**Product: autonomous robotic sailboat**

**Who and why**
- A university robotics group wants an unmanned sloop for ocean sampling and robotic sailing races.
- It must sail and steer itself for days, with nobody near to free a jam.

**Volume and cost**
- One boat a year.
- Aim for €9,000 in materials and bought parts.

**Size and mass**
- Hull 2.5 m long. With all that overhangs it, no longer than 3.2 m; the mast may travel apart.
- Hull no wider than 0.8 m, for the slipway gate.
- Floats in 1.5 m of water.
- 60 kg together with whatever supports it ashore.

**Performance**
- Carries 3 kg of instruments.
- Averages about 3 knots in a fair breeze.
- Steers when heeled 30°.
- Runs on 12 V, and through a 14-hour night without charging.

**Loads**
- Main sheet 250 N and jib sheet 150 N, pulled together.
- 520 N sideways at the ballast, as in a grounding.

**Safety**
- Rights itself from 120° of heel.
- Stays afloat with the hull flooded.
- One switch on deck stops every drive.
- The team's hobby radio transmitter can take over at any time.

**Environment**
- Salt water, sun and spray, for weeks at a time.

**Ashore**
- Rests on a flat floor with its keel on, without a pit or hoist. The deck stays within reach of someone standing.

**Who makes it**
- A small prototype workshop for wood, sheet and metal.
- It can't laminate fibre and doesn't handle lead.

## Design

## What the sea asks for

Three loads size most of the boat.

- **Grounding:** 520 N at the ballast, 1.15 m below the hull, gives 600 N m at the fin's root.
- **Sheets:** 250 N and 150 N together set the winch.
- **Rig:** with the boat knocked flat, the wind and the rig's own weight can together load the shrouds with the keel's whole moment, (18 × 1.49 + 5.9 × 0.70) × 9.81 = 304 N m. The three shrouds on one side, at least 0.222 m off the centreline, then share about 1,400 N; I allow 800 N for any one.

A 2.5 m hull tops out near 2 m/s, so I size the rudders for that speed.

## Choices that fix the layout

| Question | Chosen | Alternative | Why it loses |
|---|---|---|---|
| Ballast | 18 kg steel bulb, 1.49 m below the rim | Keel half as deep | Needs 36 kg for the same moment, against a 60 kg limit |
| Fin | Two hollow aluminium shells, about 5.9 kg | Solid aluminium | 0.685 × 230 × 30 × 1065 mm³ is 13.6 kg |
| Hull | Plastic sheet formed over a plug, on plywood frames | Plywood planks | Long seams under water want glass tape, which the shop can't lay |
| Steering | Two rudders, canted 15° outward | One on the centreline | At 30° of heel it leans 30°; the lee blade of a pair leans 15° |
| Sheets | One winch, two grooves | Two winches | A second 0.6 kg gearmotor, with its own bridge and wiring |

## A keel drawn into a taper

The fin's head is solid and stands 300 mm deep in a nylon box between hull bottom and deck. At its root it measures 108 × 22 mm: 600,000 / (108 × 22² / 6) = 69 MPa, against a yield of about 240 for 6061-T6. The hollow blade below is stressed higher and needs a proof load.

The head tapers on all four sides. It hangs waxed in the box while epoxy is cast round it; two M8 bolts then draw it tight into that seat. Whether they stay tight as nylon and epoxy creep is to be tested. A shim, two sleeves and epoxy keep the aluminium off the steel bulb, which carries a zinc anode.

## One drum for two sails

To swing 80°, the main boom needs about 850 mm of sheet. The main's line runs at 42 mm diameter and the jib's at 28 mm, so 6.5 turns give 858 and 572 mm.

- **Needed:** 250 × 0.021 + 150 × 0.014 = 7.4 N m, or 9.2 N m with friction in the leads.
- **Available:** a car window-lift motor gives 4 N m. Through 3:1 gears at 95% that is 11.4 N m. It costs far less than a marine winch, which suits the cost aim, and its worm holds the sheets without current.
- **Limit:** stalled, the motor would give 25.6 N m. A friction clutch slips at 12 N m, so a fouled jib sheet pulls 860 N at most. That puts 1,720 N on its turning block, which is rated 2,500 N.

Shock cords keep the sheets taut in a calm. Below deck the sheets' slack runs in PVC tubes, clear of steering and batteries.

## Rudders

A 100 × 375 mm blade at 2 m/s makes about 77 N. The stock stands a fifth of the chord back. With the force at a quarter chord the servo needs 0.4 N m; with the blade stalled and the force at 40%, it needs 1.5 N m. Each servo gives 1.1 N m steadily and 3.2 N m at peak, through equal 35 mm arms.

The 12 mm stainless stock is weakest at its upper pin hole. There 12.3 N m gives about 126 MPa, even if the wood carries nothing. The hole's notch and fatigue aren't in that figure, and must be worked out.

## Rig and balanced jib

The mast is 40 × 1.5 mm aluminium tube, held by cap shrouds, fore and aft lowers, forestay and backstay. The sails total about 3.0 m².

The jib boom rocks in a fork. A stay from its nose holds the clew down, so the sail doesn't bend the pivot. With 150 N on the leech, 740 mm aft, that stay pulls 150 × 740 / 250 = 440 N, and the 30 × 1.5 mm boom sees 122 MPa.

## Materials for a single boat

At one a year, the hull's plug and the bulb's casting pattern are the only dedicated forming tools.

| Pieces | Material | Process | What it asks of the shape |
|---|---|---|---|
| Hull | ASA, 3.3 mm | Formed over a plug, routed | Stem and transom lean 5° and 3° for release |
| Frames, shelves, decks | Plywood | Laser | Square edges |
| Deck frames | Plywood | Router | Groove for the hull's rim |
| Fin shells | 6061-T6 | Router | Stepped hollows, 6 mm corners |
| Bulb | Cast steel | Sand casting, machining | Shoe faced for the fin |
| Rudder blades | Mahogany | Router | Worked from both sides |
| Keel box, collars, hoods, housings | PA12 | Nylon powder printing | Free form |
| Stocks, shafts, pivot | Stainless 316 | Turning | Mostly round |
| Chainplates, tangs | Stainless 316 | Laser; tangs bent | Flat blanks |
| Spars | 6061-T6 tube | Sawn, drilled; jib boom bent | Constant section |
| Gooseneck brackets, boom bands, tillers | 6061-T6 | Milling | Flat plates |
| Instrument shelf | 5052-H32 sheet | Laser, tapped | Flat blank |
| Winch gear | 7075-T6 | Hobbing | Open tooth ends |
| Drum, rudder bushes | Acetal | Turning | Round |
| Sails | Polyester cloth | Laser, sewing | Flat panels |
| Stands | S355 legs, S235 bars | Sawing, welding | Square tube |

Servos, motor, clutch, blocks, bearings, batteries, solar panel, radios and sealed enclosure are bought.

## Power through the night

Computer, radios and compass draw 4.9 W, and two lamps 2 W. Fourteen hours take 97 Wh of the two packs' 190 Wh, which leaves 93 Wh for drives and losses. A 45 W panel on the aft deck recharges them. A full day takes 24 × 4.9 + 14 × 2 = 146 Wh before the drives, or 3.2 hours of the panel's full output; its real yield, under the sails' shade, has yet to be worked out.

The power, controller and charger boards share one sealed box; three small sensor boards sit at the axes that they read. Most cables cross the bulkheads 50 mm below the rim, in slots that pass their plugs. Each kind of multi-pole plug has its own number of poles, so it can't enter a socket of another kind.

## Building and reaching things

1. Bolt chainplates and winch to their frames on the bench. Bond keel box, ribs and shroud frames into the open hull, add batteries, instrument shelf and electronics, then bond in the winch's frame.
2. Set in the rudder tubes and stern bulkhead, then fit rudders, servos and foam.
3. Dress both deck halves on the bench and bond them on.
4. Hang the keel and cast its seat.
5. Screw down panel and hatches, step the mast, fit the sails and reeve the sheets.

Hatches open over the batteries, the electronics box and the steering.

The electronics box fills its tray, so the instruments have an aluminium shelf of their own above the batteries, on four 70 mm pillars. They are screwed into its M4 holes. As they must pass the fore hatch beside the jib sheet's tubes, there is room for two cases of up to 150 × 110 × 120 mm. To reach the batteries, take the instruments off, undo the shelf's four screws and draw it out, starboard edge first.

The instruments' 3 kg lies 0.59 m ahead of the centre of her waterline area, whose second moment is about 0.29 m⁴. She trims by 3 × 0.59 / (1,025 × 0.29) = 0.006 rad, which lowers the bow by 8 mm; the added weight sinks the whole boat by another 3 mm.

Ashore, the boat lies heeled 44° in two strap stands with its bulb on the floor. The deck's centre is then about 1.1 m up near the keel; upright it would be over 1.5 m.

## Check against the brief

| Target | Verdict |
|---|---|
| Hull 2.5 m; overall 3.2 m | Met: 2.50 m; 2.80 m from jib counterweight to rudder tips |
| Width 0.8 m | Met: 0.67 m |
| 1.5 m of water | Bulb is 1.54 m below the rim, so 40 mm of freeboard is enough; about 230 mm expected, to be tested |
| 60 kg with supports | Missed: about 62 kg of boat and 7 kg of stands, by estimate |
| 3 kg of instruments | Met: screwed to a shelf above the batteries, under the fore hatch; they lower the bow by about 11 mm |
| 3 knots; steering at 30° | To be tested |
| 12 V; 14-hour night | 12 V met, by the charger module's 12 V output; night to be tested, with 93 Wh in hand |
| Sheet loads | Winch met: 11.4 N m against 9.2; the rig to be load-tested |
| 520 N at the ballast | Neck at 69 MPa; blade and box to be proof-loaded |
| Righting from 120° | Estimated to hold to about 160°; to be tested |
| Afloat when flooded | Foam lifts about 56 kg against 40 kg, by estimate; to be tested |
| Stop switch; radio takeover | Switch met, on the 12 V feed; receiver fitted, takeover to be tested |
| Rest ashore | Met: two stands and the bulb on a flat floor, deck's centre about 1.1 m up |
| Weeks of salt water, sun and spray | To be tested |
| One a year; €9,000 | Volume suits the processes; not costed, so the parts list must be priced. Formed hull, steel bulb and window-lift motor serve the price |
| Days alone, without a jam | Not shown: clutch, tubes and shock cords guard the sheets; daily energy to be summed, then a long run |
| Workshop's limits | No laminating and no lead; who forms the hull, casts the bulb and prints the nylon is to be settled |

Weak spots, of which the mass and the vang's bail stay open:

- Steel and aluminium cost the mass target. Even without stands she is 2 kg over, and taking all 9 kg off the bulb would halve it and cost her power to carry sail. As 69 kg is an estimate, I ask the buyer: may boat and stands together weigh 75 kg?
- Both sails trim together, and a full haul takes about 20 s.
- No bulkhead is watertight; the foam alone keeps the boat up.
- The vang's bail is estimated at 340 MPa against a yield of 400, so it needs a load test.

I won't release the boat for building until the buyer has answered on the mass, the parts are priced and the sums still owed above are done.

design.py (build123d, millimetres) builds the pieces and their assembly, and ends with product, the parts list, where each made piece names the folder of its shop programs. Its other words: bodies: what moves as one, the first standing still; joins: how the copies of a body hold; joints: a tree, each at 0 in the pose drawn; loops: pins that close a linkage; couples: gears, screws, belts and cables; cables: drawn only; order: each copy with the way it comes from, and how far; show: about six seconds of the product at work; set: formed after fitting; yearly: how many are made in a year; spec: the ratings, loads, sizes and flows of such a product; drives: what moves each axis; tools: tool points with their payload; balances: it walks, flies, swims or balances. Part 1 of 5:

FILE: design.py
"""A 2.5 m autonomous sloop with twin rudders and one sheet winch, lying heeled in its two stands.

The boat's own frame has x aft from the stem, y to starboard and z up from the hull's rim."""
import math
from functools import cache

from build123d import *


SKIN = 3.3
STEM_RAKE, TRANSOM_RAKE, END_RADIUS = 5, 3, 8
# station, half beam, depth, and the half beam and rise that draw the bilge
LINES = [(6, 24, 340, 27, 8), (250, 97, 346, 68, 65), (500, 170, 349, 132, 100), (800, 243, 348, 211, 112), (1100, 291, 341, 268, 108),
         (1400, 318, 328, 302, 96), (1700, 328, 309, 316, 84), (2000, 321, 284, 313, 72), (2250, 305, 257, 300, 60), (2494, 282, 225, 280, 48)]
STEM, TRANSOM = LINES[0][0], LINES[-1][0]
FLOOR_RUN = 0.65  # how far the flat of the bottom reaches toward the bilge
BOND = 0.08  # glue line against the skin

# ---- bulkheads, floors and ribs, by their forward faces
PLY, HEAVY_PLY = 6, 9
STEM_FRAME_X, BOW_X, MAST_BULKHEAD_X, MID_X, STERN_X = 70, 450, 1010, 1386, 2250
KEEL_FLOOR_X, KEEL_FLOOR_TOP = 1085, -200
MID_WINDOWS = [(140, -150, 140), (-200, -140, 110)]  # across, height and diameter of the mid bulkhead's lightening holes, which lie above the waterline
RIB_X, RIB_DEEP, HEAVY_RIB_DEEP, LIMBER_D = (260, 1915, 2082), 26, 45, 22
SHELF_X, SHELF_WIDTH, SHELF_END_WIDTH, SHELF_Z = (660, 920), 256, 170, -272
TRAY_X, TRAY_WIDTH, TRAY_Z = (1475, 1785), 160, -256
FLOORS = [SHELF_X[0] + 15, SHELF_X[1] - 15 - HEAVY_PLY, TRAY_X[0] + 35, TRAY_X[1] - 35 - PLY]
LANE_Y, LANE_PITCH, LANE_Z, LANE_SLOT = 180, 12, -50, 26  # cables cross the bulkheads high up, in slots that pass their plugs
# Foam in both ends keeps her afloat and level when she is flooded. From x, to x and top of each block
FLOATS = {"Forepeak": (92, 258, -8), "Bow": (268, 444, -8), "Hold": (458, 622, -150), "Aft": (1923, 2080, -60), "Stern": (2090, 2238, -60)}
FOAM_DENSITY = 16  # kg a cubic metre

# ---- deck
FRAME_T, DECK_T = 9, 3
UNDER = -FRAME_T / 2  # the hull's rim stands in a groove half through the frame
DECK = FRAME_T / 2 + DECK_T
GUNWALE_OUT, GUNWALE_IN, DECK_OUT, GROOVE_OUT, GROOVE_IN = 6, -22, 3, 1.6, -5.6
DECK_JOINT = MID_X + HEAVY_PLY / 2
# the middles, length and width of the openings
HATCHES = {"fore": ([(740, 0)], 280, 240), "keel": ([(1225, -150), (1225, 150)], 150, 120), "mid": ([(1595, 0)], 330, 300), "aft": ([(2340, 0)], 120, 340)}
HATCH_LAND, HATCH_SCREW_LAND, HATCH_PITCH, HATCH_T, GASKET_T, GASKET_SET = 25, 15, 75, 3, 3, 2
HATCH_TOP = DECK + GASKET_SET + HATCH_T
# the frame's lightening windows: from x, to x, and from how far off the centre line
WINDOWS = [(180, 430, 0), (476, 525, 0), (585, 878, 150), (915, 988, 45), (1035, 1068, 50), (1104, 1365, 240), (1330, 1365, 60), (1420, 1800, 180), (1865, 2030, 20), (2060, 2225, 20),
           (2275, 2425, 200)]
INSERT_PILOT, INSERT_L, INSERT_DEEP = 6.5, 10, 9
PANEL_X, PANEL = 2045, (415, 600, 3)  # 45 W panel
PANEL_SCREWS = [(PANEL_X + x, y) for x in (-198, 198) for y in (-270, 0, 270)]

FIN_X, FIN_Z, FIN_RAKE = 1143, -340, 3
FIN_CHORD, FIN_THICK, FIN_TAIL, FIN_SPAN, FIN_ROOT = 230, 30, 2, 1065, 8
FIN_HEAD, HEAD_X, HEAD_T, SHOULDER_R = 310, (28, 136), (22, 16), 5  # the head is solid, and tapers alike on all four sides from root to top
FIN_WALL, FIN_BAYS, FIN_POCKET_Z = 1.5, [(8, 60), (64, 110), (114, 208)], (12 - FIN_SPAN, -25)  # three hollows between two webs
POCKET_R, FIN_LIGHT_Z = 6, -330  # lower down, where the fin is bent less, its walls are milled thinner
TENON_X, TENON_T, TENON_DEEP, TENON_PLAY = (25, 145), 18, 78, 0.2  # bedded in epoxy
SHIM_T, TENON_SLEEVE = 0.5, (12, 8.5)  # a shim and two sleeves keep the aluminium from touching the bulb and its bolts
SHOE_Z = -FIN_SPAN - SHIM_T
ANODE_X, ANODE_D, ANODE_T, ANODE_SEAT, ANODE_WEB, ANODE_TAP = 115, 40, 10, 45, 4.5, 14  # let into the bulb's starboard side
BULB_BOLTS, BULB_BOLT_Z, BULB_BOLT_SEAT, BULB_BOLT_DEEP = (70, 120), -FIN_SPAN - 48, 20, 46
BULB_NOSE, BULB_DROP, SHOE_PROUD = -60, 85, 4
BULB_LINES = [(0, 0), (22, 17), (85, 42), (175, 56), (290, 43), (390, 19), (445, 3)]
KEEL_BOLTS, KEEL_DOWEL_Z, KEEL_DOWEL_D, KEEL_DOWEL_L, KEEL_BOLT_ROOM, KEEL_BOLT_SLOT = (1180, 1245), -85, 14, 16, 16, 10
KEEL_PLATE_T, KEEL_BOX_WALL, KEEL_BOX_WEB, KEEL_BOX_FLANGE, KEEL_BOX_TOP, KEEL_DRAW = 3, 4, 3, 100, 70, 3
LINING_T, WAX, LINING_PORT_D, LINING_PORTS = 1, 0.02, 6, [(50, 40), (50, 300)]  # the resin goes in at the lower port until it shows at the upper
KEEL_MOUTH = FIN_ROOT + SHOULDER_R + KEEL_DRAW + 1

# ---- rudders
STOCK_X, STOCK_Y, STOCK_Z, RUDDER_CANT, RUDDER_RAKE = 2412, 153, -218, 15, 6
BLADE_CHORD, BLADE_THICK, BLADE_TAIL, BLADE_SPAN, BLADE_NOSE, BLADE_TOP = 100, 18, 1.5, 375, -20, -6.6
STOCK_D, STOCK_FOOT, STOCK_FLATS, STOCK_PINS, STOCK_TAP = 12, -154, 9, (-35, -130), 12  # cold-drawn bar
STOCK_SEAT = STOCK_FOOT - 4
TUBE_D, TUBE_BORE, TUBE_FOOT, TUBE_NECK, TUBE_TOP, SEAL_SEAT = 20, 16, -4, 100, 112, 102.8
COLLAR_GAP = 0.2  # a bed of glue between collar and tube
TILLER_Z, TILLER_T, ARM, RUDDER_SWING = 113.2, 8, 35, 40
SERVO_X, SERVO_PLATE_T, SERVO_PAD_T = -90, 4, 3
SERVO_HOLES = [(x, y) for x in (-34.85, 14.65) for y in (-5, 5)]  # standard servo: 49.5 x 10
SERVO_CASE = (-10.1, 40.4, 20)  # its middle, length and width
SERVO_NOTCH = (12, 4.6)  # lets the servo's fixed lead through plate and pad
SERVO_BOLT_Y, SERVO_BOLT_DROP = 20, 20
BALL_SPACER, ROD_END_L, PUSHROD_L = 3, 21, 65

# ---- winch and sheets
WINCH_Y, WINCH_Z, WINCH_REACH, WINCH_TURNS = -77, -85, 50, 6.5
CHEEK_IN, BRACKET_T, BRACKET_WIDTH, BRACKET_HIGH = 49.5, 4, 100, (141, 76)  # the motor's cheek is the longer
BRACKET_BOLTS = [(x, y) for x in (-26, 26) for y in (-43, 43)]
MOTOR_LUGS, GUARD_SCREWS, POT_POSTS = (42, (0, 120, 240)), (33, (-65, 65)), (39, (90, 270))  # radius and angles about their shaft
MODULE, PRESSURE_ANGLE, PINION_TEETH, GEAR_TEETH, GEAR_SHIFT, BACKLASH = 2, 20, 10, 30, -0.4, 0.15  # the gear suits the window motor's own pinion
GEAR_FACE, GEAR_WEB, GEAR_CENTRES, MOTOR_PILOT = 10, 6, MODULE * (PINION_TEETH + GEAR_TEETH) / 2, 28
# The gear drives the shaft through a slip clutch. Set to 12 N m, it lets the main sheet pull 570 N at most, and the jib's 860
SLIP_TORQUE, SLIP_Z, SLIP_D, SLIP_L, SLIP_FLANGE, SLIP_LINING = 12, -48, 38, 33, 3, 2
SLIP_BUSH, SLIP_THREAD, SLIP_NUT_L, SLIP_TAIL, SLIP_PIN = 26, 22, 12, 20, 29
SLIP_NUT_Z = SLIP_FLANGE + 2 * SLIP_LINING + GEAR_WEB
DRUM_Z, DRUM_D, DRUM_HALF, MAIN_CORE, JIB_CORE, GROOVE_Z, GROOVE_W, SHEET_D = 17, 50, 31, 40, 26, 17, 20, 2
GROOVES, KNOT_D, KNOT_DEEP = [(JIB_CORE, -GROOVE_Z), (MAIN_CORE, GROOVE_Z)], 8, 15
SHAFT_D, SHAFT_SEAT, SHAFT_PIN, SHEET_WAY, POT_SHAFT, POT_POST_L, POT_PLATE_T = 12, 14, 4, 24, 6.35, 35, 2.5
COUPLING_Z, COUPLING_D, COUPLING_L, COUPLING_SCREWS = 55, 22, 24, (5.5, 18.5)
MAIN_POST_X, JIB_POST_X, POST_L, POST_D, POST_WALL, POST_BOLT_Y, POST_SEAT = 1811, 940, 32, 16, 1.5, 18, 10
SHEAVE_R, SHEAVE_DROP, WIPER_T = 12, 20, 2
# Each sheet runs square off the drum to a turning block about a metre away, and back to its post. A shock cord, hitched to it and led
# round the block's second sheave to the mid bulkhead, keeps it taut on the drum when no wind pulls
TURN_X, TURN_BOLT_Y, BLOCK_BASE, SHEET_SHEAVE, CORD_SHEAVE = (2436, 548), 24, 2.5, -10.5, -20.5
HITCH_X, CORD_ANCHOR_Y = (1510, 1190), (-70, -58)
# From its hitch to its lead block each sheet runs in tubes, and through a hood over the turning block, so that its slack can foul nothing
SHEET_TUBE, SHEET_TUBE_L, RETURN_TUBE, RETURN_TUBE_L, TUBE_PLAY = (20, 1), (930, 650), (10, 1), (579, 350), 0.2
HOOD_R, HOOD_H, HOOD_WALL, HOOD_SOCKET, HOOD_W, CORD_WAY = SHEAVE_R + 2.5, 28, 2, (18, 30), 50, 5
HOOD_FLARE = (0, 8)  # degrees: the jib sheet leaves its block aslant, and the hood's side follows it
HANGER_X, HANGER_T, HANGER_RIM = (1858, 905), 8, 2.5

MAST_X, MAST_D, MAST_WALL, MAST_TOP = 1015, 40, 1.5, 3367
STEP_T, STEP_SCREW, STEP_BOLT_Z = 6, 22, 36
MAST_FOOT = DECK + STEP_T
SPREADER_Z, SPREADER_L, TANG_Z, TANG_T, TANG_BEND, TANG_LEG = 1600, 182, (1570, 3295), 1.5, 12, 26
TANG_W, LOWER_TANG_W, LOWER_TANG_EYE = 16, 30, 7.5
SPREADER_ROD, SPREADER_TUBE, MAST_SLEEVE = (8, 130), (10, 0.9), (8, 1.4)
MAST_ENTRIES, MAST_EXIT, MAST_HOLE = (1800, 2340, 3200), 72, 13  # cable holes
CRANE_Z, CRANE_H, CRANE_T, CRANE_END, CRANE_REACH, CRANE_BOLT_X = 3390, 36, 8, 10, 330, 17
MASTHEAD_D, MASTHEAD_FLATS, MASTHEAD_SPIGOT, MASTHEAD_BORE = 50, 24, 85, 30
CAP_LENGTH, CAP_WIDTH, CAP_TOP = 52, 30, 3470
CHAIN_W, CHAIN_T, CHAIN_PIN_Z, CHAIN_BOLTS = 20, 3, 30, (-45, -95)
# frame and offset of the forward lower, cap and aft lower shrouds, which both booms just clear; the lowers hold the mast's middle fore and aft
CHAIN_FRAMES = [(FLOORS[1], 222), (MAST_BULKHEAD_X, 235), (KEEL_FLOOR_X, 252)]
BACKSTAY_X, KNEE_X, KNEE_Y = 2468, 2444, CHAIN_T / 2 + HEAVY_PLY
TURNBUCKLE_L, WIRE_D, LOWER_D = 120, 2, 3
ANTENNA_Z, ANTENNA_D, ANTENNA_L, ANTENNA_OUT, ANTENNA_CLIPS, CLIP_H = (400, 1840), 26, 400, 37, (0, 300), 14
LAMP_Z, LAMP_OUT = 2400, 62
PUCK_X, PUCK_Y = 2456, 235
STAFF_X, STAFF_Y, STAFF_L = 2462, 58, 640
FLAG, HEM_R, HEM_WRAP = [(0, 0), (0, -400), (340, -250), (360, -100)], POST_D / 2 + 0.05, 300

# ---- booms and sails
BOOM_D, BOOM_WALL, BAND_T, BAND_EYE, BAND_LUG = 30, 1.5, 10, 42, 12
BAND_SLOT, BAND_SLOT_ROOT = 8.3, 36  # a sheet's eye lies round the lug's screw in this slot
BAND_SCREW, BAND_EARS = -20, 24  # the clamp screw stands close to the boom
BAND_BORE = BOOM_D - 0.05  # the slit band is sprung on, and grips before its screw is tight
GOOSENECK, BOOM_Z, VANG_Z, BOOM_SWING = 40, 300, 126.2, 80  # how far behind the mast the main boom turns
BRACKET_Z, CLAMP_R, CLAMP_T, CLAMP_SCREW, SLIT = (105, 274), MAST_D / 2 + 8, 10, -31, 3
AXLE_D, AXLE_SEAT, AXLE_FOOT, AXLE_TOP, BLOCK_PIN = 14, 16, 92, 318, 22  # cold-drawn bar
COLLAR_Z, COLLAR_T, AXLE_WASHER_T = 99.3, 8, 1.5
AXLE_PINS = (VANG_Z, BOOM_Z, COLLAR_Z)
SENSOR_SCREW_Y, SENSOR_D, SENSOR_SEAT, SENSOR_PADS = 19, 24, 17.3, -6.5
SENSOR_DRAIN_D, SENSOR_POTTING = 4, 14  # the housing drains to either side, level with its potting
BLOCK, BLOCK_TAIL, JAW_ROOT, JAW_SLOT = (42, 20, 20), 12, 32, 20.3
BOOM_START, BOOM_END = 43, 1300
MAIN_TACK, MAIN_VANG, MAIN_SHEET, MAIN_CLEW = 50, 600, 950, 1180
BAIL_L, BAIL_D, BAIL_T, BAIL_W, BAIL_FLAT = 78, 6, 2, 12, 13  # the vang pulls on a bail, bolted through the boom
CLOTH, PATCH, PATCH_T, TAPE_W, BATTEN = 0.3, 130, 0.9, 15, (20, 2)  # a patch is three plies
CORNER_T = CLOTH + PATCH_T
EYELET_D, EYELET_RIM, EYELET_LIP, HEADBOARD_H, HEADBOARD_T = 6, 14, 0.8, 80, 2
MAIN_LUFF, MAIN_FOOT, MAIN_HEAD, MAIN_LEECH = 6, 320, 3215, [(1212, 320), (787, 1497), (95, 3200)]
MAIN_EYES = [(MAIN_TACK, BOOM_Z + BAND_EYE), (MAIN_CLEW, BOOM_Z + BAND_EYE), (MAIN_LUFF + 2 * TAPE_W, MAIN_HEAD - 26)]
BATTENS = [(838, 235), (1476, 350), (2307, 200)]  # height and length
SLIDES, HANKS = range(450, 3200, 380), range(300, 3000, 520)
JACKSTAY_EYES, JACKSTAY_EYE_D, JACKSTAY_EYE_H = [z + 55 for z in SLIDES], 9, 10  # they hold the luff to the mast at each slide
JIB_X, JIB_Z, JIB_RAKE, JIB_SWING, JIB_SET = 45, 235, 16, 60, 18
STEM_POST_X, STEM_POST_D, STEM_POST_WALL, STEM_POST_BEND, STEM_PLATE_T = 22, 20, 4, 60, 10
STEM_BOLTS, STEM_HEEL, HEEL_SCREW = [(52, -11), (52, 11)], 160, (148, 0)
TIE_T, TIE_W, TIE_REACH, TIE_BOLTS = 5, 44, 28, (-35, -65)  # ties the stem plate to the stem frame
# The jib's boom is balanced: it rocks on a bolt in the hub's fork, and a stay from its nose to the hound holds its clew down
# against the leech, so that the pivot is pulled along its axis and is not bent by the sail
FORK_D, FORK_FLATS, FORK_SLOT, FORK_TOP, FORK_ROOT, FORK_LEDGE = 48, 43, BOOM_D + 2 * BAIL_T + 0.3, 12, -25, 31
JIB_BEARING_D, JIB_BEARING_T, JIB_BEARING_Z = 35, 11, (-60, -41)  # ball bearings 6202
PIVOT_D, PIVOT_SHOULDER, PIVOT_COLLAR, PIVOT_SOCKET, PIVOT_TAP, PIVOT_WASHER_T = 15, 20, 28, (-75, -66), 18, 2
JIB_BOOM_END, JIB_DROOP, JIB_BEND_X, JIB_BEND_R, JIB_NOSE_L, NOSE_BOLT_IN = 860, 5.5, -80, 600, 146, 10
JIB_TACK, JIB_CLEW, JIB_SHEET = 48, 740, 830
JIB_LUFF, JIB_LEECH, JIB_FOOT = [(34, 96), (878, 3040)], [(916, 3040), (790, 1503), (765, 20)], (30, 20)  # the luff lies 6 behind the stay, which is on the pivot's axis
JIB_EYES = [(JIB_TACK, BAND_EYE), (JIB_CLEW, BAND_EYE), (890, 2995)]

# ---- wind instruments
WIND_X, WIND_Z, WIND_HALF, WIND_LEDGE, ARM_D, VANE_SET = 680, 3445, 45, 6, 12, 100
ARM_WALL, ARM_ENDS = 1, (20, MAST_X + 10 - WIND_X)
NOSE_TOP, BEARING_Z, HUB_TOP, MAGNET_Z = 22, (8, 13), 34, -35  # from the housing's end
HEAD_SCREW = (0, 16, -6)  # holds each cartridge
CUP_D, CUP_REACH, SKIRT_L, VANE_NOSE, VANE_WEIGHT_D = 40, 55, 26, -73.5, 11  # the weight balances the tail

# ---- electrics
BOX_X, BOX, BOX_WALL, LID_T, BOX_BOSS = 1630, (250, 200, 80), 3, 10, 10
BOX_FEET = [(x, y) for x in (-137, 137) for y in (-25, 25)]
LID_SCREWS = [(x, y) for x in (-117, 117) for y in (-92, 92)]
CHASSIS_SCREWS = [(x, y) for x in (-112, 112) for y in (-3, 70, -70)]
CHASSIS_T, STANDOFF, BOARD_T = 2, 8, 1.6
SOCKET_X, SOCKET_Z, SOCKET_HOLE, SOCKET_TAIL, PLUG_L = [-91 + 26 * k for k in range(8)], 50, 13.2, 14, 52
HATCH_SOCKETS, SOLAR_SOCKET = [(30 * k, 0) for k in range(-2, 3)], (1782, -235)  # the mast's leads plug into the starboard keel hatch
POLES = {"Battery": 2, "Winch": 3, "Servo": 4, "Solar": 5, "Lamp": 6, "Sensor": 9}  # no plug fits a socket of another kind; each sensor has a pole of its own
TNC_THREAD, TNC_BODY = 11.1, 12.7  # coaxial sockets: 7/16-28 for the plug, 1/2-28 in the panel
SWITCH_AT, GLAND_Y = (1700, -270), -45
POWER_AT, POWER_BOARD = (-50, -42), (110, 76)
CARRIER_AT, CARRIER_BOARD = (-50, 42), (110, 76)
CHARGER_AT, CHARGER_BOARD, SENSE_SOCKET = (58, -42), (92, 70), (-40, 10)
BOARD_CORNER, BOARD_HOLE_IN, FPGA_AT, FPGA_ROWS = 3, 5, (0, -8), 38.1
POWER_PLUGS = {"supply": (-38, -30), "winch": (-15, -30), "port servo": (14, -32), "starboard servo": (36, -32), "logic": (-26, 32)}
CARRIER_PLUGS = {"compass": (-36, 32), "wind": (-20, 32), "lamp": (-5, 32), "boom": (8, 32), "winch angle": (22, 32), "charge": (36, 32), "logic": (-49, -8), "radios": (49, -10)}
RADIOS = {"router": ((58, 20), (84, 34, 16)), "cellular modem": ((33, 66), (36, 44, 10)), "satellite modem": ((78, 66), (42, 44, 14))}
BATTERY, BATTERY_X, BATTERY_Y, BATTERY_BOLT_Y, BATTERY_BAR_T = (168, 104, 22), 790, 54.5, 117, 4
# The instruments' shelf stands over the batteries, and over the leak sensor's cable
INSTRUMENT_SHELF, INSTRUMENT_PITCH, PILLAR_L = (150, 250, 3), 50, 70
SHELF_PILLARS = [(x, y) for x in (-65, 65) for y in (-BATTERY_BOLT_Y, BATTERY_BOLT_Y)]
COMPASS_Z, COMPASS_BOLT_Y, LEAK_Y, LEAK_RISE = -120, 36, -35, 20

# ---- how the boat lies, and its stands
HEEL, TRIM = 44, 3
STANDS = [(481, -146, 6), (2115, 123, 4)]  # x, y and turn on the floor
BAR, BAR_R, LEG_WALL, BAR_WALL, BAR_L, CAP_WALL, STAND_HIGH, SPREAD = 25, 2.5, 1.2, 0.8, 504, 3, 900, 300
LOCK_T, LOCK_DOWN, LOCK_HUB, LOCK_FAN, SLEEVE = 6, 55, 13, 58, (12, 1.8)
STRAP_X, STRAP_W, STRAP_T, STRAP_EYE, STRAP_SEAM = -52, 40, 2, 45, 60  # each end is looped round its bar, beside the leg, and box-stitched
STRAP_GAP = 0.6  # between the plies of a seam, whose stitches are left out
STRAP_SAG = [(-43.6, 798.5, 85), (-104.5, 832.9, 195)]  # across, height and radius of each strap's lowest bend


def rad(degrees):
    return math.radians(degrees)


def polar(radius, angles):
    return [(radius * math.cos(rad(a)), radius * math.sin(rad(a))) for a in angles]


def facing(point, direction, frame=Location()):
    """The place of a screw, nut or hole: its z axis points in direction."""
    return frame * Plane(point, z_dir=direction).location


def behind(place, grip):
    """Where the nut of a screw sits."""
    return place * Pos(0, 0, -grip) * Rot(180, 0, 0)


X, Y, Z = Vector(1, 0, 0), Vector(0, 1, 0), Vector(0, 0, 1)
BOTTOM = (Align.CENTER, Align.CENTER, Align.MIN)
TOP = (Align.CENTER, Align.CENTER, Align.MAX)
SIDES = (-1, 1)

# ---- frames within the boat
FIN = Pos(FIN_X, 0, FIN_Z) * Rot(0, -FIN_RAKE, 0)
CANTED = [Pos(STOCK_X, s * STOCK_Y, STOCK_Z) * Rot(s * RUDDER_CANT, 0, 0) for s in SIDES]
RUDDERS = [c * Rot(0, -RUDDER_RAKE, 0) for c in CANTED]
SERVOS = [r * Pos(SERVO_X, 0, TUBE_NECK + SERVO_PAD_T) for r in RUDDERS]
WINCH_BASE = Plane.YZ.offset(MID_X + HEAVY_PLY).location * Pos(WINCH_Y, WINCH_Z, 0)
SHAFT = Plane((0, 0, WINCH_REACH), x_dir=Z, z_dir=X).location  # on the winch bracket: z along the shaft, x aft
WINCH = WINCH_BASE * SHAFT
DRUM, MOTOR = WINCH * Pos(0, 0, DRUM_Z), WINCH * Pos(GEAR_CENTRES, 0, 0)
MAST = Pos(MAST_X, 0, 0)
MAIN = MAST * Pos(GOOSENECK, 0, 0)
PIVOT = Pos(JIB_X, 0, JIB_Z) * Rot(0, JIB_RAKE, 0)
JIB = PIVOT * Rot(0, 0, JIB_SET) * Rot(0, -JIB_RAKE, 0)
HOUND_X = JIB_X + (CRANE_Z - JIB_Z) * math.tan(rad(JIB_RAKE))
HOUND = [(CRANE_Z - 12 - JIB_Z) * k for k in (math.tan(rad(JIB_RAKE)), 1)]  # where the jib's stay ends, on the pivot's axis
WIND = Pos(WIND_X, 0, WIND_Z)
WIND_ENDS = [WIND * Rot(turn, 0, 0) * Pos(0, 0, WIND_HALF) for turn in (0, 180)]
CASE = Pos(BOX_X, 0, TRAY_Z + PLY)
CHASSIS = CASE * Pos(0, 0, BOX_BOSS)
UPRIGHT = Rot(90, 0, 0)  # stands a flat piece in the boat's centre plane, its thickness to port
# where the main sheet and the jib sheet leave the drum
LEADS = [(DRUM * Pos(0, -(MAIN_CORE + SHEET_D) / 2, GROOVE_Z)).position, (DRUM * Pos(0, (JIB_CORE + SHEET_D) / 2, -GROOVE_Z)).position]
TURNING_BLOCKS = [Pos(x, lead.Y + SHEAVE_R, UNDER) for x, lead in zip(TURN_X, LEADS)]
POSTS = [Pos(x, 0, 0) * Rot(0, 0, math.degrees(math.atan2(-lead.Y - 2 * SHEAVE_R, x - turn))) for x, turn, lead in zip((MAIN_POST_X, JIB_POST_X), TURN_X, LEADS)]
CHAINPLATES = [*(Pos(x - CHAIN_T / 2, s * y, 0) for x, y in CHAIN_FRAMES for s in SIDES), Pos(BACKSTAY_X, 0, 0) * Rot(0, 0, 90)]  # x points to the frame that each is bolted to
TIE = Plane((STEM_FRAME_X, 0, UNDER), x_dir=-X, z_dir=-Z).location
STAFF = Pos(STAFF_X, STAFF_Y, 0)
SERVO_BOLTS = [facing((STERN_X + PLY + SERVO_PLATE_T - STOCK_X, y, TUBE_NECK - (STOCK_X - STERN_X) * math.tan(rad(RUDDER_RAKE)) - SERVO_BOLT_DROP), X, c)
               for c in CANTED for y in (-SERVO_BOLT_Y, SERVO_BOLT_Y)]


def athwart(x):
    """Stands a flat piece across the boat, its thickness aft of x."""
    return Plane.YZ.offset(x).location


def spot(frame, *point):
    return (frame * Pos(*point)).position


def crossing(a, b, x):
    """Where the line through two points crosses a station."""
    return a + (b - a) * ((x - a.X) / (b.X - a.X))


def sheet_at(k, x):
    """Where the main sheet (0) or the jib's (1) crosses a station on its way from the drum to its turning block."""
    return crossing(LEADS[k], spot(TURNING_BLOCKS[k], 0, -SHEAVE_R, SHEET_SHEAVE), x)


def from_hood(k, side, z, target):
    """The frame of a line that leaves one side of a turning block: it stands on the floor of the hood's socket, and z points along the line."""
    start = spot(TURNING_BLOCKS[k], 0, side * SHEAVE_R, z)
    way = (target - start).normalized()
    return facing(start + way * HOOD_SOCKET[0], way)


HITCHES = [sheet_at(k, x) for k, x in enumerate(HITCH_X)]
POST_TURNS = [spot(post, 0, 0, UNDER - SHEAVE_DROP - SHEAVE_R) for post in POSTS]
CORD_ANCHORS = [Vector(DECK_JOINT, y, UNDER + CORD_SHEAVE) for y in CORD_ANCHOR_Y]
SHEET_TUBES = [from_hood(k, -1, (SHEET_SHEAVE + CORD_SHEAVE) / 2, hitch) for k, hitch in enumerate(HITCHES)]
RETURN_TUBES = [from_hood(k, 1, SHEET_SHEAVE, turn) for k, turn in enumerate(POST_TURNS)]
CORD_RUNS = [from_hood(k, 1, CORD_SHEAVE, anchor) for k, anchor in enumerate(CORD_ANCHORS)]
HANGERS = [athwart(x - HANGER_T / 2) for x in HANGER_X]


def lane(side, k):
    return side * (LANE_Y + k * LANE_PITCH)


def board_holes(size):
    return [(sx * (size[0] / 2 - BOARD_HOLE_IN), sy * (size[1] / 2 - BOARD_HOLE_IN)) for sx in SIDES for sy in SIDES]


def hatch_screws(name):
    _, length, width = HATCHES[name]
    x, y = length / 2 + HATCH_SCREW_LAND, width / 2 + HATCH_SCREW_LAND

    def between(half):
        count = math.ceil(2 * half / HATCH_PITCH)
        return [half * (2 * k / count - 1) for k in range(1, count)]
    return [(sx * (x - 3), sy * (y - 3)) for sx in SIDES for sy in SIDES] + [(s * x, b) for s in SIDES for b in between(y)] + [(a, s * y) for s in SIDES for a in between(x)]


HATCH_SCREWS = [(a + x, b + y) for name, (middles, _, _) in HATCHES.items() for a, b in middles for x, y in hatch_screws(name)]
STEP_SCREWS = [(MAST_X + sx * STEP_SCREW, sy * STEP_SCREW) for sx in SIDES for sy in SIDES]
INSERTS = HATCH_SCREWS + STEP_SCREWS + PANEL_SCREWS + [HEEL_SCREW]
POST_BOLTS = [post * Pos(0, s * POST_BOLT_Y, 0) for post in (*POSTS, STAFF) for s in SIDES]
TURN_BOLTS = [block * Pos(0, s * TURN_BOLT_Y, DECK - UNDER) for block in TURNING_BLOCKS for s in SIDES]
DECK_HOLES = [*((*tuple(p.position)[:2], 4.5) for p in POST_BOLTS + TURN_BOLTS), *((*p, 5.5) for p in STEM_BOLTS),
              *((x, 0, 9) for x in KEEL_BOLTS), (MAIN_POST_X, 0, 6.5), (JIB_POST_X, 0, 6.5), *((PUCK_X, s * PUCK_Y, 13.5) for s in SIDES)]


# ================================================================ sketches that several pieces use
def half_section(*steps):
    """The half section of a turned piece, from its diameters and their heights."""
    with BuildSketch(Plane.XZ) as s:
        with BuildLine():
            Polyline([(d / 2, z) for d, z in steps], close=True)
        make_face()
    return s.sketch


def bent(line, thickness, radius):
    """The edge view, on the XZ plane, of a strip that is bent along its middle line; radius may be one for each bend."""
    points = [Vector(p) for p in line]
    ways = [(b - a).normalized() for a, b in zip(points, points[1:])]
    corners = list(zip([ways[0], *ways], [*ways, ways[-1]]))
    shifts = [Z.cross(a + b) * (thickness / 2 / (1 + a.dot(b))) for a, b in corners]
    radii = radius if isinstance(radius, list) else [radius] * len(points)
    with BuildSketch(Plane.XZ) as s:
        with BuildLine():
            Polyline([p + d for p, d in zip(points, shifts)] + [p - d for p, d in zip(points, shifts)][::-1], close=True)
        make_face()
        for p, d, (a, b), r in zip(points[1:-1], shifts[1:], corners[1:], radii):
            left = 1 if a.cross(b).Z > 0 else -1
            fillet(s.vertices().sort_by_distance(p + d * left)[0], r)
            fillet(s.vertices().sort_by_distance(p - d * left)[0], r + thickness)
    return s.sketch


def half_thickness(s, thick, tail):
    """Of a NACA four-digit section, at a share of its chord."""
    return 5 * (thick - 0.3 * tail) * (0.2969 * s ** 0.5 - 0.126 * s - 0.3516 * s ** 2 + 0.2843 * s ** 3 - 0.1036 * s ** 4) + s * tail / 2


def foil(chord, thick, tail, grow=0.0):
    """A NACA four-digit section with its nose at the origin; one that is grown all round has a round tail."""
    def half(s):
        return Vector(s * chord, half_thickness(s, thick, tail))
    shares = [(k / 12) ** 2 for k in range(1, 13)]
    side = [half(s) + Z.cross(half(s + 1e-5) - half(s)).normalized() * grow for s in shares]
    points = [*side[::-1], Vector(-grow, 0), *(Vector(p.X, -p.Y) for p in side)]
    with BuildSketch() as s:
        with BuildLine():
            Spline(points)
            if grow:
                ThreePointArc(points[-1], (chord + tail / 2 + grow, 0), points[0])
            else:
                Line(points[-1], points[0])
        make_face()
    return s.sketch


def spur_gear(teeth, shift):
    """Involute teeth, one of them on the x axis, with round roots."""
    angle, pitch = rad(PRESSURE_ANGLE), MODULE * teeth / 2
    base, tip, root = pitch * math.cos(angle), pitch + MODULE * (1 + shift), pitch - MODULE * (1.25 - shift)

    def flank(r, side):
        roll = math.acos(min(base / r, 1))
        half = (math.pi / 2 + 2 * shift * math.tan(angle) - BACKLASH / MODULE) / teeth + math.tan(angle) - angle - math.tan(roll) + roll
        return Vector(r * math.cos(half), side * r * math.sin(half))
    radii = [base + (tip - base) * (k / 5) ** 2 for k in range(6)]
    with BuildSketch() as tooth:
        with BuildLine():
            for s in SIDES:
                Spline([flank(r, s) for r in radii])
            ThreePointArc(flank(tip, -1), (tip, 0), flank(tip, 1))
            Polyline(flank(base, 1), flank(root - 1, 1), flank(root - 1, -1), flank(base, -1))
        make_face()
    with BuildSketch() as gear:
        Circle(root)
        with PolarLocations(0, teeth):
            add(tooth.sketch)
        fillet([v for v in gear.vertices() if abs(Vector(v).length - root) < 0.01], 0.46 * MODULE)
    return gear.sketch


# ================================================================ hull
@cache
def hull_lines(x):
    """Half beam, depth, bilge and rise at a station: the cubic through the four nearest rows."""
    near = sorted(LINES, key=lambda row: abs(row[0] - x))[:4]
    share = [math.prod((x - b[0]) / (a[0] - b[0]) for b in near if b is not a) for a in near]
    return [sum(k * row[i] for k, row in zip(share, near)) for i in (1, 2, 3, 4)]


def hull_point(x, t):
    """The outer skin at a station: t runs from the port sheer (-1) over the keel (0) to the starboard sheer (1)."""
    beam, depth, bilge, rise = hull_lines(x)
    u, aft = abs(t), (x - STEM) / (TRANSOM - STEM)
    y = 3 * u * (1 - u) ** 2 * FLOOR_RUN * bilge + 3 * u * u * (1 - u) * bilge + u ** 3 * beam
    z = 3 * u * u * (1 - u) * rise + (u ** 3 - 1) * depth
    return Vector(x - z * math.tan(rad(STEM_RAKE * (1 - aft) - TRANSOM_RAKE * aft)), math.copysign(y, t), z)


def inboard(x, t, wall):
    """The point of the station that lies a wall's thickness inside the skin."""
    across = hull_point(x, t + 1e-4) - hull_point(x, t - 1e-4)
    normal = (hull_point(x + 1e-3, t) - hull_point(x - 1e-3, t)).cross(across).normalized()
    inward = (hull_point(x, 1) - hull_point(x, 0)).cross(-Y).cross(across).normalized()
    return hull_point(x, t) + inward * (wall / inward.dot(normal))


@cache
def hull_body(wall):
    """The hull as a solid, or the room a wall's thickness inside it, which runs on above the sheer."""
    sections, count = [], 12
    for x in (STEM + wall, *(row[0] for row in LINES[1:-1]), TRANSOM - wall):
        points = [inboard(x, k / count * (1.03 if wall else 1), wall) for k in range(-count, count + 1)]
        sections.append(Wire([Edge.make_spline(points, parameters=list(range(len(points)))), Edge.make_line(points[-1], points[0])]))
    with BuildPart() as body:
        add(Solid.make_loft(sections))
        ends = [f for f in body.faces().filter_by(GeomType.PLANE) if abs(f.normal_at().X) > 0.9]
        fillet([f.edges().sort_by(Axis.Z)[0] for f in ends], END_RADIUS - wall)
    return body.part


def fin_slot():
    return Pos(FIN_X, 0) * foil(FIN_CHORD, FIN_THICK, FIN_TAIL, 1)


def make_hull():
    with BuildPart() as hull:
        add(hull_body(0))
        add(hull_body(SKIN), mode=Mode.SUBTRACT)
        extrude(Pos(0, 0, FIN_Z) * fin_slot(), 30, both=True, mode=Mode.SUBTRACT)
        with Locations(*RUDDERS):
            Hole(TUBE_D / 2 + 0.05, 15)
    return hull.part


def frame_outline(x, thickness, top):
    """What fits across the hull from x to x + thickness, up to a height."""
    room = hull_body(SKIN + BOND)
    cuts = [Plane.YZ.offset(at).to_local_coords((room & Face.make_rect(800, 800, Plane.YZ.offset(at))).face()) for at in (x, x + thickness)]
    skins = [cut.edges().sort_by(Axis.Y)[0] for cut in cuts]
    points, arcs = [], 24 if x > RIB_X[0] else 80  # the bow's sections turn sharply
    for k in range(arcs * 2 + 1):
        near = skins[0] @ (k / arcs / 2)
        far = skins[1].distance_to_with_closest_points(near)[1]
        points.append(min(near, far, key=lambda p: (p - Vector(0, -100)).length) if 0 < k < arcs * 2 else near)
    with BuildSketch() as s:
        with BuildLine():
            for k in range(0, arcs * 2, 2):
                ThreePointArc(points[k:k + 3])
            Line(points[-1], points[0])
        make_face()
        with Locations((0, top)):
            Rectangle(800, 400, align=(Align.CENTER, Align.MAX), mode=Mode.INTERSECT)
    return s.sketch


def limber(x, y=0):
    """A hole at a frame's foot, which lets bilge water through."""
    return y, SKIN - hull_lines(x)[1] + abs(y) / 12, LIMBER_D


def bulkhead(x, thickness, holes, lanes=None, notch=None):
    """holes: across, height and diameter. lanes: the first and last that cables take. notch: middle, width and depth of a way for the sheets."""
    with BuildPart() as plate:
        with BuildSketch():
            add(frame_outline(x, thickness, UNDER))
            if lanes:
                with Locations([(lane(s, sum(lanes) / 2), LANE_Z) for s in SIDES]):
                    SlotCenterToCenter((lanes[1] - lanes[0]) * LANE_PITCH, LANE_SLOT, mode=Mode.SUBTRACT)
            if notch:
                with Locations((notch[0], UNDER)):
                    RectangleRounded(notch[1], 2 * notch[2], 12, mode=Mode.SUBTRACT)
        extrude(amount=thickness, dir=Z)
        for y, z, d in holes:
            with Locations((y, z)):
                Hole(d / 2)
    return plate.part


CHAIN_HOLES = [[(s * y, z) for s in SIDES for z in CHAIN_BOLTS] for _, y in CHAIN_FRAMES]
WINCH_HOLES = [(WINCH_Y + y, WINCH_Z + z) for y, z in BRACKET_BOLTS]


def make_stem_frame():
    return bulkhead(STEM_FRAME_X, HEAVY_PLY, [*((0, z, 5.5) for z in TIE_BOLTS), limber(STEM_FRAME_X)])


def make_bow_bulkhead():
    """Its hand hole opens the forepeak."""
    return bulkhead(BOW_X, PLY, [*((s * COMPASS_BOLT_Y, COMPASS_Z, INSERT_PILOT) for s in SIDES), (0, -225, 130), limber(BOW_X)])


def make_mast_bulkhead():
    return bulkhead(MAST_BULKHEAD_X, HEAVY_PLY, [*((s * 115, -185, 150) for s in SIDES), *((y, z, 5.5) for y, z in CHAIN_HOLES[1]), limber(MAST_BULKHEAD_X)],
                    (0, 1), (LEADS[1].Y + SHEAVE_R, 50, 72))


def make_mid_bulkhead():
    sheet = sheet_at(1, MID_X)
    return bulkhead(MID_X, HEAVY_PLY, [(sheet.Y, sheet.Z, SHEET_WAY), *MID_WINDOWS, *((y, UNDER + CORD_SHEAVE, 4) for y in CORD_ANCHOR_Y), *((y, z, 5.5) for y, z in WINCH_HOLES)], (-1, 5))


def make_stern_bulkhead():
    return bulkhead(STERN_X, PLY, [(p.position.Y, p.position.Z, 4.5) for p in SERVO_BOLTS], (-1, 1), (LEADS[0].Y + SHEAVE_R, 56, 42))


def make_transom_knee():
    """Takes the backstay's chainplate, and its pull down the transom."""
    side = Plane.XZ.offset(-KNEE_Y)
    with BuildPart() as knee:
        with BuildSketch():
            add(side.to_local_coords((hull_body(SKIN + BOND) & Face.make_rect(800, 800, side.shift_origin((TRANSOM, KNEE_Y, 0)))).face()))
            with Locations((KNEE_X, UNDER)):
                Rectangle(100, 300, align=(Align.MIN, Align.MAX), mode=Mode.INTERSECT)
        extrude(amount=HEAVY_PLY, dir=Z)
        with Locations([(BACKSTAY_X, z) for z in CHAIN_BOLTS]):
            Hole(2.75)
    return knee.part


def rib(x, thickness=PLY, deep=RIB_DEEP, floor=-400, bolts=(), limbers=(0,)):
    """A frame from sheer to sheer, filled in up to the height of a level floor."""
    inner = [inboard(x, k / 11, SKIN + deep) for k in range(-12, 13)]
    with BuildSketch() as opening:
        with BuildLine():
            edge = Spline([(p.Y, p.Z) for p in inner])
            Line(edge @ 1, edge @ 0)
        make_face()
        with Locations((0, floor)):
            Rectangle(800, 600, align=(Align.CENTER, Align.MIN), mode=Mode.INTERSECT)
    with BuildPart() as plate:
        extrude(frame_outline(x, thickness, UNDER), thickness, dir=Z)
        extrude(opening.sketch, thickness, dir=Z, mode=Mode.SUBTRACT)
        for y, z, d in [*(limber(x, y) for y in limbers), *((*bolt, 5.5) for bolt in bolts)]:
            with Locations((y, z)):
                Hole(d / 2)
    return plate.part


def make_keel_floor():
    return rib(KEEL_FLOOR_X, HEAVY_PLY, HEAVY_RIB_DEEP, KEEL_FLOOR_TOP, CHAIN_HOLES[2], [s * (KEEL_BOX_FLANGE + LIMBER_D) / 2 for s in SIDES])


def make_fore_shelf_floor():
    return rib(FLOORS[0], floor=SHELF_Z)


def make_aft_shelf_floor():
    return rib(FLOORS[1], HEAVY_PLY, HEAVY_RIB_DEEP, SHELF_Z, CHAIN_HOLES[0])


def make_fore_tray_floor():
    return rib(FLOORS[2], floor=TRAY_Z)


def make_aft_tray_floor():
    return rib(FLOORS[3], floor=TRAY_Z)


def make_bow_rib():
    return rib(RIB_X[0])


def make_mid_rib():
    return rib(RIB_X[1])


def make_aft_rib():
    return rib(RIB_X[2])


@cache
def float_block(name):
    """The channel under it lets bilge water pass."""
    start, end, top = FLOATS[name]
    with BuildPart() as block:
        with Locations(((start + end) / 2, 0, top)):
            Box(end - start, 800, 400, align=TOP)
        add(hull_body(SKIN + BOND), mode=Mode.INTERSECT)
        with Locations(((start + end) / 2, 0, SKIN + LIMBER_D / 2 - min(hull_lines(x)[1] for x in (start, end)))):
            Box(end - start, LIMBER_D, 60, align=TOP, mode=Mode.SUBTRACT)
    return block.part


def make_battery_shelf():
    with BuildPart() as shelf:
        with BuildSketch():
            with Locations((sum(SHELF_X) / 2, 0)):
                RectangleRounded(SHELF_X[1] - SHELF_X[0], SHELF_END_WIDTH, 10)
            with Locations((BATTERY_X, 0)):
                RectangleRounded(BATTERY[0] + 20, SHELF_WIDTH, 10)
                with GridLocations(0, 2 * BATTERY_Y, 1, 2):
                    RectangleRounded(BATTERY[0] - 40, BATTERY[1] - 30, 15, mode=Mode.SUBTRACT)  # drains
        extrude(amount=PLY)
        with Locations([*((BATTERY_X, s * BATTERY_BOLT_Y) for s in SIDES), *((BATTERY_X + x, y) for x, y in SHELF_PILLARS)]):
            Hole(INSERT_PILOT / 2)
    return shelf.part


def make_battery_fence():
    """Its middle rib keeps the two packs apart."""
    with BuildPart() as fence:
        with BuildSketch():
            RectangleRounded(BATTERY[0] + 20, SHELF_WIDTH, 10)
            with GridLocations(0, 2 * BATTERY_Y, 1, 2):
                Rectangle(BATTERY[0] + 1.5, BATTERY[1] + 1, mode=Mode.SUBTRACT)
        extrude(amount=PLY)
        with GridLocations(0, 2 * BATTERY_BOLT_Y, 1, 2):
            Hole(INSERT_PILOT / 2)
        with Locations(SHELF_PILLARS):
            Hole(INSERT_PILOT / 2)
    return fence.part


def make_electronics_tray():
    with BuildPart() as tray:
        with BuildSketch():
            with Locations((sum(TRAY_X) / 2, 0)):
                RectangleRounded(TRAY_X[1] - TRAY_X[0], TRAY_WIDTH, 10)
                RectangleRounded(190, 110, 20, mode=Mode.SUBTRACT)
        extrude(amount=PLY)
        with Locations([(BOX_X + x, y) for x, y in BOX_FEET]):
            Hole(INSERT_PILOT / 2)
    return tray.part


# ================================================================ deck
@cache
def deck_plan(out, start=STEM):
    """The sheer in plan, so far outside the skin."""
    stations = [start - out, *(row[0] for row in LINES[1:-1]), TRANSOM + out]
    side = [Vector(x, hull_lines(x)[0] + out * math.hypot(1, (hull_lines(x + 1)[0] - hull_lines(x - 1)[0]) / 2)) for x in stations]
    with BuildSketch() as plan:
        with BuildLine():
            for s in SIDES:
                Spline([(p.X, s * p.Y) for p in side])
            for p in (side[0], side[-1]):
                Line((p.X, -p.Y), p)
        make_face()
        fillet(plan.vertices(), max(END_RADIUS + out, 1))
    return plan.sketch


def rim_groove():
    with BuildSketch() as groove:
        add(deck_plan(GROOVE_OUT))
        add(deck_plan(GROOVE_IN), mode=Mode.SUBTRACT)
    return groove.sketch


@cache
def deck_windows():
    with BuildSketch() as windows:
        for start, end, inner in WINDOWS:
            with Locations([((start + end) / 2, s * (inner + 200)) for s in SIDES]):
                Rectangle(end - start, 400)
        add(deck_plan(GUNWALE_IN, 100), mode=Mode.INTERSECT)
        fillet(windows.vertices(), 6)
    return windows.sketch


def deck_half(out, aft):
    """One half of the deck's plan, with the hatch openings, the chainplates' slots and the bolt holes."""
    with BuildSketch() as half:
        add(deck_plan(out))
        with Locations((DECK_JOINT, 0)):
            Rectangle(2000, 800, align=(Align.MIN if aft else Align.MAX, Align.CENTER), mode=Mode.INTERSECT)
        for middles, length, width in HATCHES.values():
            with Locations(middles):
                RectangleRounded(length, width, 20, mode=Mode.SUBTRACT)
        with Locations(CHAINPLATES):
            SlotCenterToCenter(CHAIN_W + 2, 6, rotation=90, mode=Mode.SUBTRACT)
        for x, y, d in DECK_HOLES:
            with Locations((x, y)):
                Circle(d / 2, mode=Mode.SUBTRACT)
    return half.sketch


def deck_frame(aft):
    with BuildPart() as frame:
        extrude(deck_half(GUNWALE_OUT, aft), FRAME_T / 2, both=True)
        extrude(deck_windows(), FRAME_T, both=True, mode=Mode.SUBTRACT)
        extrude(Pos(0, 0, BOND) * rim_groove(), FRAME_T, dir=-Z, mode=Mode.SUBTRACT)
        with Locations(INSERTS):
            Hole(INSERT_PILOT / 2)
    return frame.part


def deck_panel(aft):
    with BuildPart() as panel:
        extrude(deck_half(DECK_OUT, aft), DECK_T, dir=Z)
        with Locations(INSERTS):
            Hole(2.25)
        with Locations(SOLAR_SOCKET, SWITCH_AT):
            Hole(SOCKET_HOLE / 2)
    return panel.part


def make_fore_deck_frame():
    return deck_frame(False)


def make_aft_deck_frame():
    return deck_frame(True)


def make_fore_deck():
    return deck_panel(False)


def make_aft_deck():
    return deck_panel(True)


def hatch(name, gasket):
    _, length, width = HATCHES[name]
    with BuildPart() as cover:
        with BuildSketch():
            RectangleRounded(length + 2 * HATCH_LAND, width + 2 * HATCH_LAND, 14)
            if gasket:
                RectangleRounded(length + 4, width + 4, 22, mode=Mode.SUBTRACT)
        extrude(amount=GASKET_T if gasket else HATCH_T)
        with Locations(hatch_screws(name)):
            Hole(2.25)
    return cover.part


def make_fore_hatch():
    return hatch("fore", False)


def make_mid_hatch():
    return hatch("mid", False)


def make_aft_hatch():
    return hatch("aft", False)


def make_keel_hatch():
    return hatch("keel", False)


def make_socket_hatch():
    with BuildPart() as cover:
        add(make_keel_hatch())
        with Locations(HATCH_SOCKETS):
            Hole(SOCKET_HOLE / 2)
    return cover.part


def make_keel_gasket():
    return hatch("keel", True)


def make_fore_gasket():
    return hatch("fore", True)


def make_mid_gasket():
    return hatch("mid", True)


def make_aft_gasket():
    return hatch("aft", True)


# ================================================================ keel
def fin_head(grow, foot, top):
    """The fin's tapered head between two heights, grown all round."""
    with BuildPart() as head:
        for z in (foot, top):
            with BuildSketch(Plane.XY.offset(z)):
                with Locations((sum(HEAD_X) / 2, 0)):
                    Rectangle(head_length(z) + 2 * grow, head_thickness(z) + 2 * grow)
        loft(ruled=True)
    return head.part


def head_thickness(z):
    return HEAD_T[0] + (HEAD_T[1] - HEAD_T[0]) * (z - FIN_ROOT) / (FIN_HEAD - FIN_ROOT)


def head_length(z):
    return HEAD_X[1] - HEAD_X[0] - HEAD_T[0] + head_thickness(z)


PORTS = [facing((x, head_thickness(z) / 2 + LINING_T + KEEL_BOX_WALL, z), Y) for x, z in LINING_PORTS]  # on the fin's frame

def make_keel_box():
    """A tapered sleeve between bottom and deck, which leaves room all round the fin's head for the lining."""
    start, end = KEEL_FLOOR_X + HEAVY_PLY, MID_X
    with BuildPart() as box:
        with Locations(((start + end) / 2, 0, UNDER)):
            Box(end - start, KEEL_BOX_WEB, 360, align=TOP)
        with BuildSketch(Plane.XZ):
            with Locations([(end - 52, z) for z in (-90, -230)]):
                SlotCenterToCenter(55, 64, rotation=90)
        extrude(amount=KEEL_BOX_WEB, both=True, mode=Mode.SUBTRACT)
        add(FIN * fin_head(LINING_T + KEEL_BOX_WALL, -20, FIN_HEAD + 50))
        extrude(FIN * Pos(0, 0, -20) * foil(FIN_CHORD, FIN_THICK, FIN_TAIL, 1 + KEEL_BOX_WALL), 20 + KEEL_MOUTH + KEEL_BOX_WALL)
        with Locations(FIN * Pos(FIN_CHORD / 2, 0, 11)):
            Box(400, KEEL_BOX_FLANGE, 30, align=TOP)
        with Locations(((start + end) / 2, 0, UNDER)):
            Box(end - start, KEEL_BOX_TOP, KEEL_BOX_WEB, align=TOP)
            with GridLocations(end - start - KEEL_BOX_WEB, 0, 2, 1):
                Box(KEEL_BOX_WEB, 60, 360, align=TOP)
        with Locations((sum(KEEL_BOLTS) / 2, 0, UNDER)):
            Box(KEEL_BOX_WEB, KEEL_BOX_TOP, 360, align=TOP)
        with Locations(((start + end) / 2, 0, UNDER)):
            Box(end - start, 200, 400, align=TOP, mode=Mode.INTERSECT)
        add(hull_body(SKIN + BOND), mode=Mode.INTERSECT)
        extrude(FIN * Pos(0, 0, KEEL_MOUTH) * foil(FIN_CHORD, FIN_THICK, FIN_TAIL, 1), -40, mode=Mode.SUBTRACT)
        add(FIN * fin_head(LINING_T, FIN_ROOT, FIN_HEAD + KEEL_DRAW), mode=Mode.SUBTRACT)
        with Locations([(x, 0, UNDER) for x in KEEL_BOLTS]):
            Hole(4.5, 40)
        with Locations([FIN * port for port in PORTS]):
            Hole(LINING_PORT_D / 2, KEEL_BOX_WALL + 1)
    return box.part


@cache
def make_keel_lining():
    """Epoxy, cast in the box round the painted and waxed head while that hangs plumb on its bolts, with a foam pad on its top and the mouth taped.
    Once it has set, the bolts draw the head tight in this seat."""
    with BuildPart() as lining:
        add(fin_head(LINING_T, KEEL_MOUTH, FIN_HEAD))
        with Locations(PORTS):
            Cylinder(LINING_PORT_D / 2, KEEL_BOX_WALL + 0.5, align=TOP)
        add(fin_head(WAX, FIN_ROOT, FIN_HEAD + KEEL_DRAW), mode=Mode.SUBTRACT)
    return lining.part


KEEL_DOWELS = [FIN.inverse() * Pos(x, 0, KEEL_DOWEL_Z) for x in KEEL_BOLTS]  # on the fin


def fin_outline():
    """The fin seen from the side: blade, head and tenon."""
    with BuildSketch(Plane.XZ) as side:
        with Locations((FIN_CHORD / 2, FIN_ROOT)):
            Rectangle(FIN_CHORD + 2, FIN_ROOT + FIN_SPAN, align=(Align.CENTER, Align.MAX))
        Polygon(*((sum(HEAD_X) / 2 + s * head_length(z) / 2, z) for s, z in ((-1, 0), (1, 0), (1, FIN_HEAD), (-1, FIN_HEAD))), align=None)
        with Locations((sum(TENON_X) / 2, -FIN_SPAN)):
            Rectangle(TENON_X[1] - TENON_X[0], TENON_DEEP, align=(Align.CENTER, Align.MAX))
        fillet([v for v in side.vertices() if 0 < v.X < FIN_CHORD and -FIN_SPAN - 1 < v.Y < FIN_ROOT + 1], SHOULDER_R)
    return side.sketch


def bolt_slots():
    """The ways of the keel bolts down the head, on the face where the shells meet."""
    with BuildSketch(Plane.XZ) as slots:
        for dowel in KEEL_DOWELS:
            with Locations(Pos(dowel.position.X, dowel.position.Z) * Rot(0, 0, 90 - FIN_RAKE) * Pos(50 - KEEL_BOLT_ROOM, 0)):
                SlotCenterToCenter(100, KEEL_BOLT_SLOT)
    return slots.sketch


def fin_steps(past=0.0):
    """From x, to x and depth of the steps, a millimetre each, in which the floor of a shell's hollows follows its outside; past: how far each lies past a whole millimetre."""
    steps = {}
    for start, end in FIN_BAYS:
        for deep in (whole + past for whole in range(2, FIN_THICK // 2)):
            room = [x for x in range(start, end + 1) if half_thickness(x / FIN_CHORD, FIN_THICK, FIN_TAIL) >= deep + FIN_WALL]
            if len(room) > 2 * POCKET_R + 1:
                steps[room[0], room[-1]] = deep
    return [(*span, deep) for span, deep in steps.items()]


POCKETS = [(fin_steps(), FIN_POCKET_Z), (fin_steps(0.5), (FIN_POCKET_Z[0], FIN_LIGHT_Z))]


@cache
def make_port_fin_shell():
    with BuildPart() as shell:
        extrude(Pos(0, 0, FIN_ROOT) * foil(FIN_CHORD, FIN_THICK, FIN_TAIL), FIN_ROOT + FIN_SPAN, dir=-Z)
        with BuildSketch(Plane.YZ):
            Polygon((0, FIN_ROOT), (0, FIN_HEAD), (-HEAD_T[1] / 2, FIN_HEAD), (-HEAD_T[0] / 2, FIN_ROOT), align=None)
            with Locations((0, -FIN_SPAN)):
                Rectangle(TENON_T / 2, TENON_DEEP, align=Align.MAX)
        extrude(amount=FIN_CHORD)
        extrude(fin_outline(), FIN_THICK, dir=-Y, mode=Mode.INTERSECT)
        for pockets, (foot, top) in POCKETS:
            for start, end, deep in pockets:
                with BuildSketch(Plane.XZ):
                    with Locations(((start + end) / 2, (foot + top) / 2)):
                        RectangleRounded(end - start, top - foot, POCKET_R)
                extrude(amount=deep, mode=Mode.SUBTRACT)
        extrude(bolt_slots(), KEEL_BOLT_SLOT / 2 - 0.5, dir=-Y, mode=Mode.SUBTRACT)
        with Locations([facing((x, 0, BULB_BOLT_Z), Y) for x in BULB_BOLTS]):
            Hole(TENON_SLEEVE[0] / 2 + 0.05)
        with Locations([dowel * UPRIGHT for dowel in KEEL_DOWELS]):
            Hole(KEEL_DOWEL_D / 2 + 0.05)
    return shell.part


def make_starboard_fin_shell():
    with BuildPart() as shell:
        add(mirror(make_port_fin_shell(), Plane.XZ, mode=Mode.PRIVATE))
    return shell.part


def bulb_casting(stock=0.0):
    """The bulb and its shoe, in the fin's frame; stock stands on the shoe."""
    with BuildPart() as bulb:
        with BuildSketch(Plane.XY.offset(-FIN_SPAN - BULB_DROP)):
            with BuildLine():
                line = Spline([(BULB_NOSE + x, r) for x, r in BULB_LINES], tangents=((0, 1), (1, -0.38)))
                Polyline(line @ 1, ((line @ 1).X, 0), line @ 0)
            make_face()
        revolve(axis=Axis((0, 0, -FIN_SPAN - BULB_DROP), X))
        extrude(Pos(0, 0, stock + SHOE_Z) * foil(FIN_CHORD, FIN_THICK, FIN_TAIL, SHOE_PROUD), BULB_DROP - 10 + stock, dir=-Z)
        fillet([e for e in bulb.edges(Select.NEW) if e.center().Z < -FIN_SPAN - 10], 3.5)
    return bulb.part


def tenon_socket():
    with BuildSketch() as slot:
        with Locations((sum(TENON_X) / 2, 0)):
            SlotCenterToCenter(TENON_X[1] - TENON_X[0] + 2 * SHOULDER_R + 2, TENON_T + 2 * TENON_PLAY)
    return slot.sketch


ANODE = facing((ANODE_X, ANODE_SEAT, -FIN_SPAN - BULB_DROP), Y)  # on the fin's frame


@cache
def make_bulb():
    """The anode's seat is left bare of paint."""
    with BuildPart() as bulb:
        add(bulb_casting())
        extrude(Pos(0, 0, SHOE_Z) * tenon_socket(), TENON_DEEP + 1, dir=-Z, mode=Mode.SUBTRACT)
        with Locations([facing((x, BULB_BOLT_SEAT, BULB_BOLT_Z), Y) for x in BULB_BOLTS]):
            Cylinder(7.5, 40, align=BOTTOM, mode=Mode.SUBTRACT)
            Hole(4.25, BULB_BOLT_SEAT)
            Hole(4, BULB_BOLT_DEEP)  # M8
        with Locations(ANODE):
            Cylinder(ANODE_D / 2 + 0.5, 2 * ANODE_T, align=BOTTOM, mode=Mode.SUBTRACT)
            Hole(2.5, ANODE_TAP)  # M5
    return bulb.part


def make_keel_shim():
    with BuildPart() as shim:
        with BuildSketch():
            add(foil(FIN_CHORD, FIN_THICK, FIN_TAIL, SHOE_PROUD))
            add(tenon_socket(), mode=Mode.SUBTRACT)
        extrude(amount=SHIM_T, dir=Z)
    return shim.part


def make_tenon_sleeve():
    """Its ends stand proud of the tenon, and keep it off the socket's walls until the epoxy has set."""
    with BuildPart() as sleeve:
        Cylinder(TENON_SLEEVE[0] / 2, TENON_T + 2 * TENON_PLAY - 0.1)
        Hole(TENON_SLEEVE[1] / 2)
    return sleeve.part


def make_keel_dowel():
    with BuildPart() as dowel:
        Cylinder(KEEL_DOWEL_D / 2, KEEL_DOWEL_L)
        chamfer(dowel.edges().filter_by(GeomType.CIRCLE), 0.8)
        with Locations(facing((0, 0, 0), Y)):
            Hole(4)  # M8
    return dowel.part


def make_keel_plate():
    with BuildPart() as plate:
        with BuildSketch():
            SlotCenterToCenter(KEEL_BOLTS[1] - KEEL_BOLTS[0], 40)
        extrude(amount=KEEL_PLATE_T)
        with GridLocations(KEEL_BOLTS[1] - KEEL_BOLTS[0], 0, 2, 1):
            Hole(4.5)
    return plate.part


# ================================================================ steering
def make_rudder_blade():
    with BuildPart() as blade:
        extrude(Pos(BLADE_NOSE, 0, BLADE_TOP) * foil(BLADE_CHORD, BLADE_THICK, BLADE_TAIL), BLADE_SPAN, dir=-Z)
        Hole(STOCK_D / 2 + 0.05, -STOCK_SEAT)
        with Locations([facing((0, 0, z), Y) for z in STOCK_PINS]):
            Hole(1.45)
    return blade.part
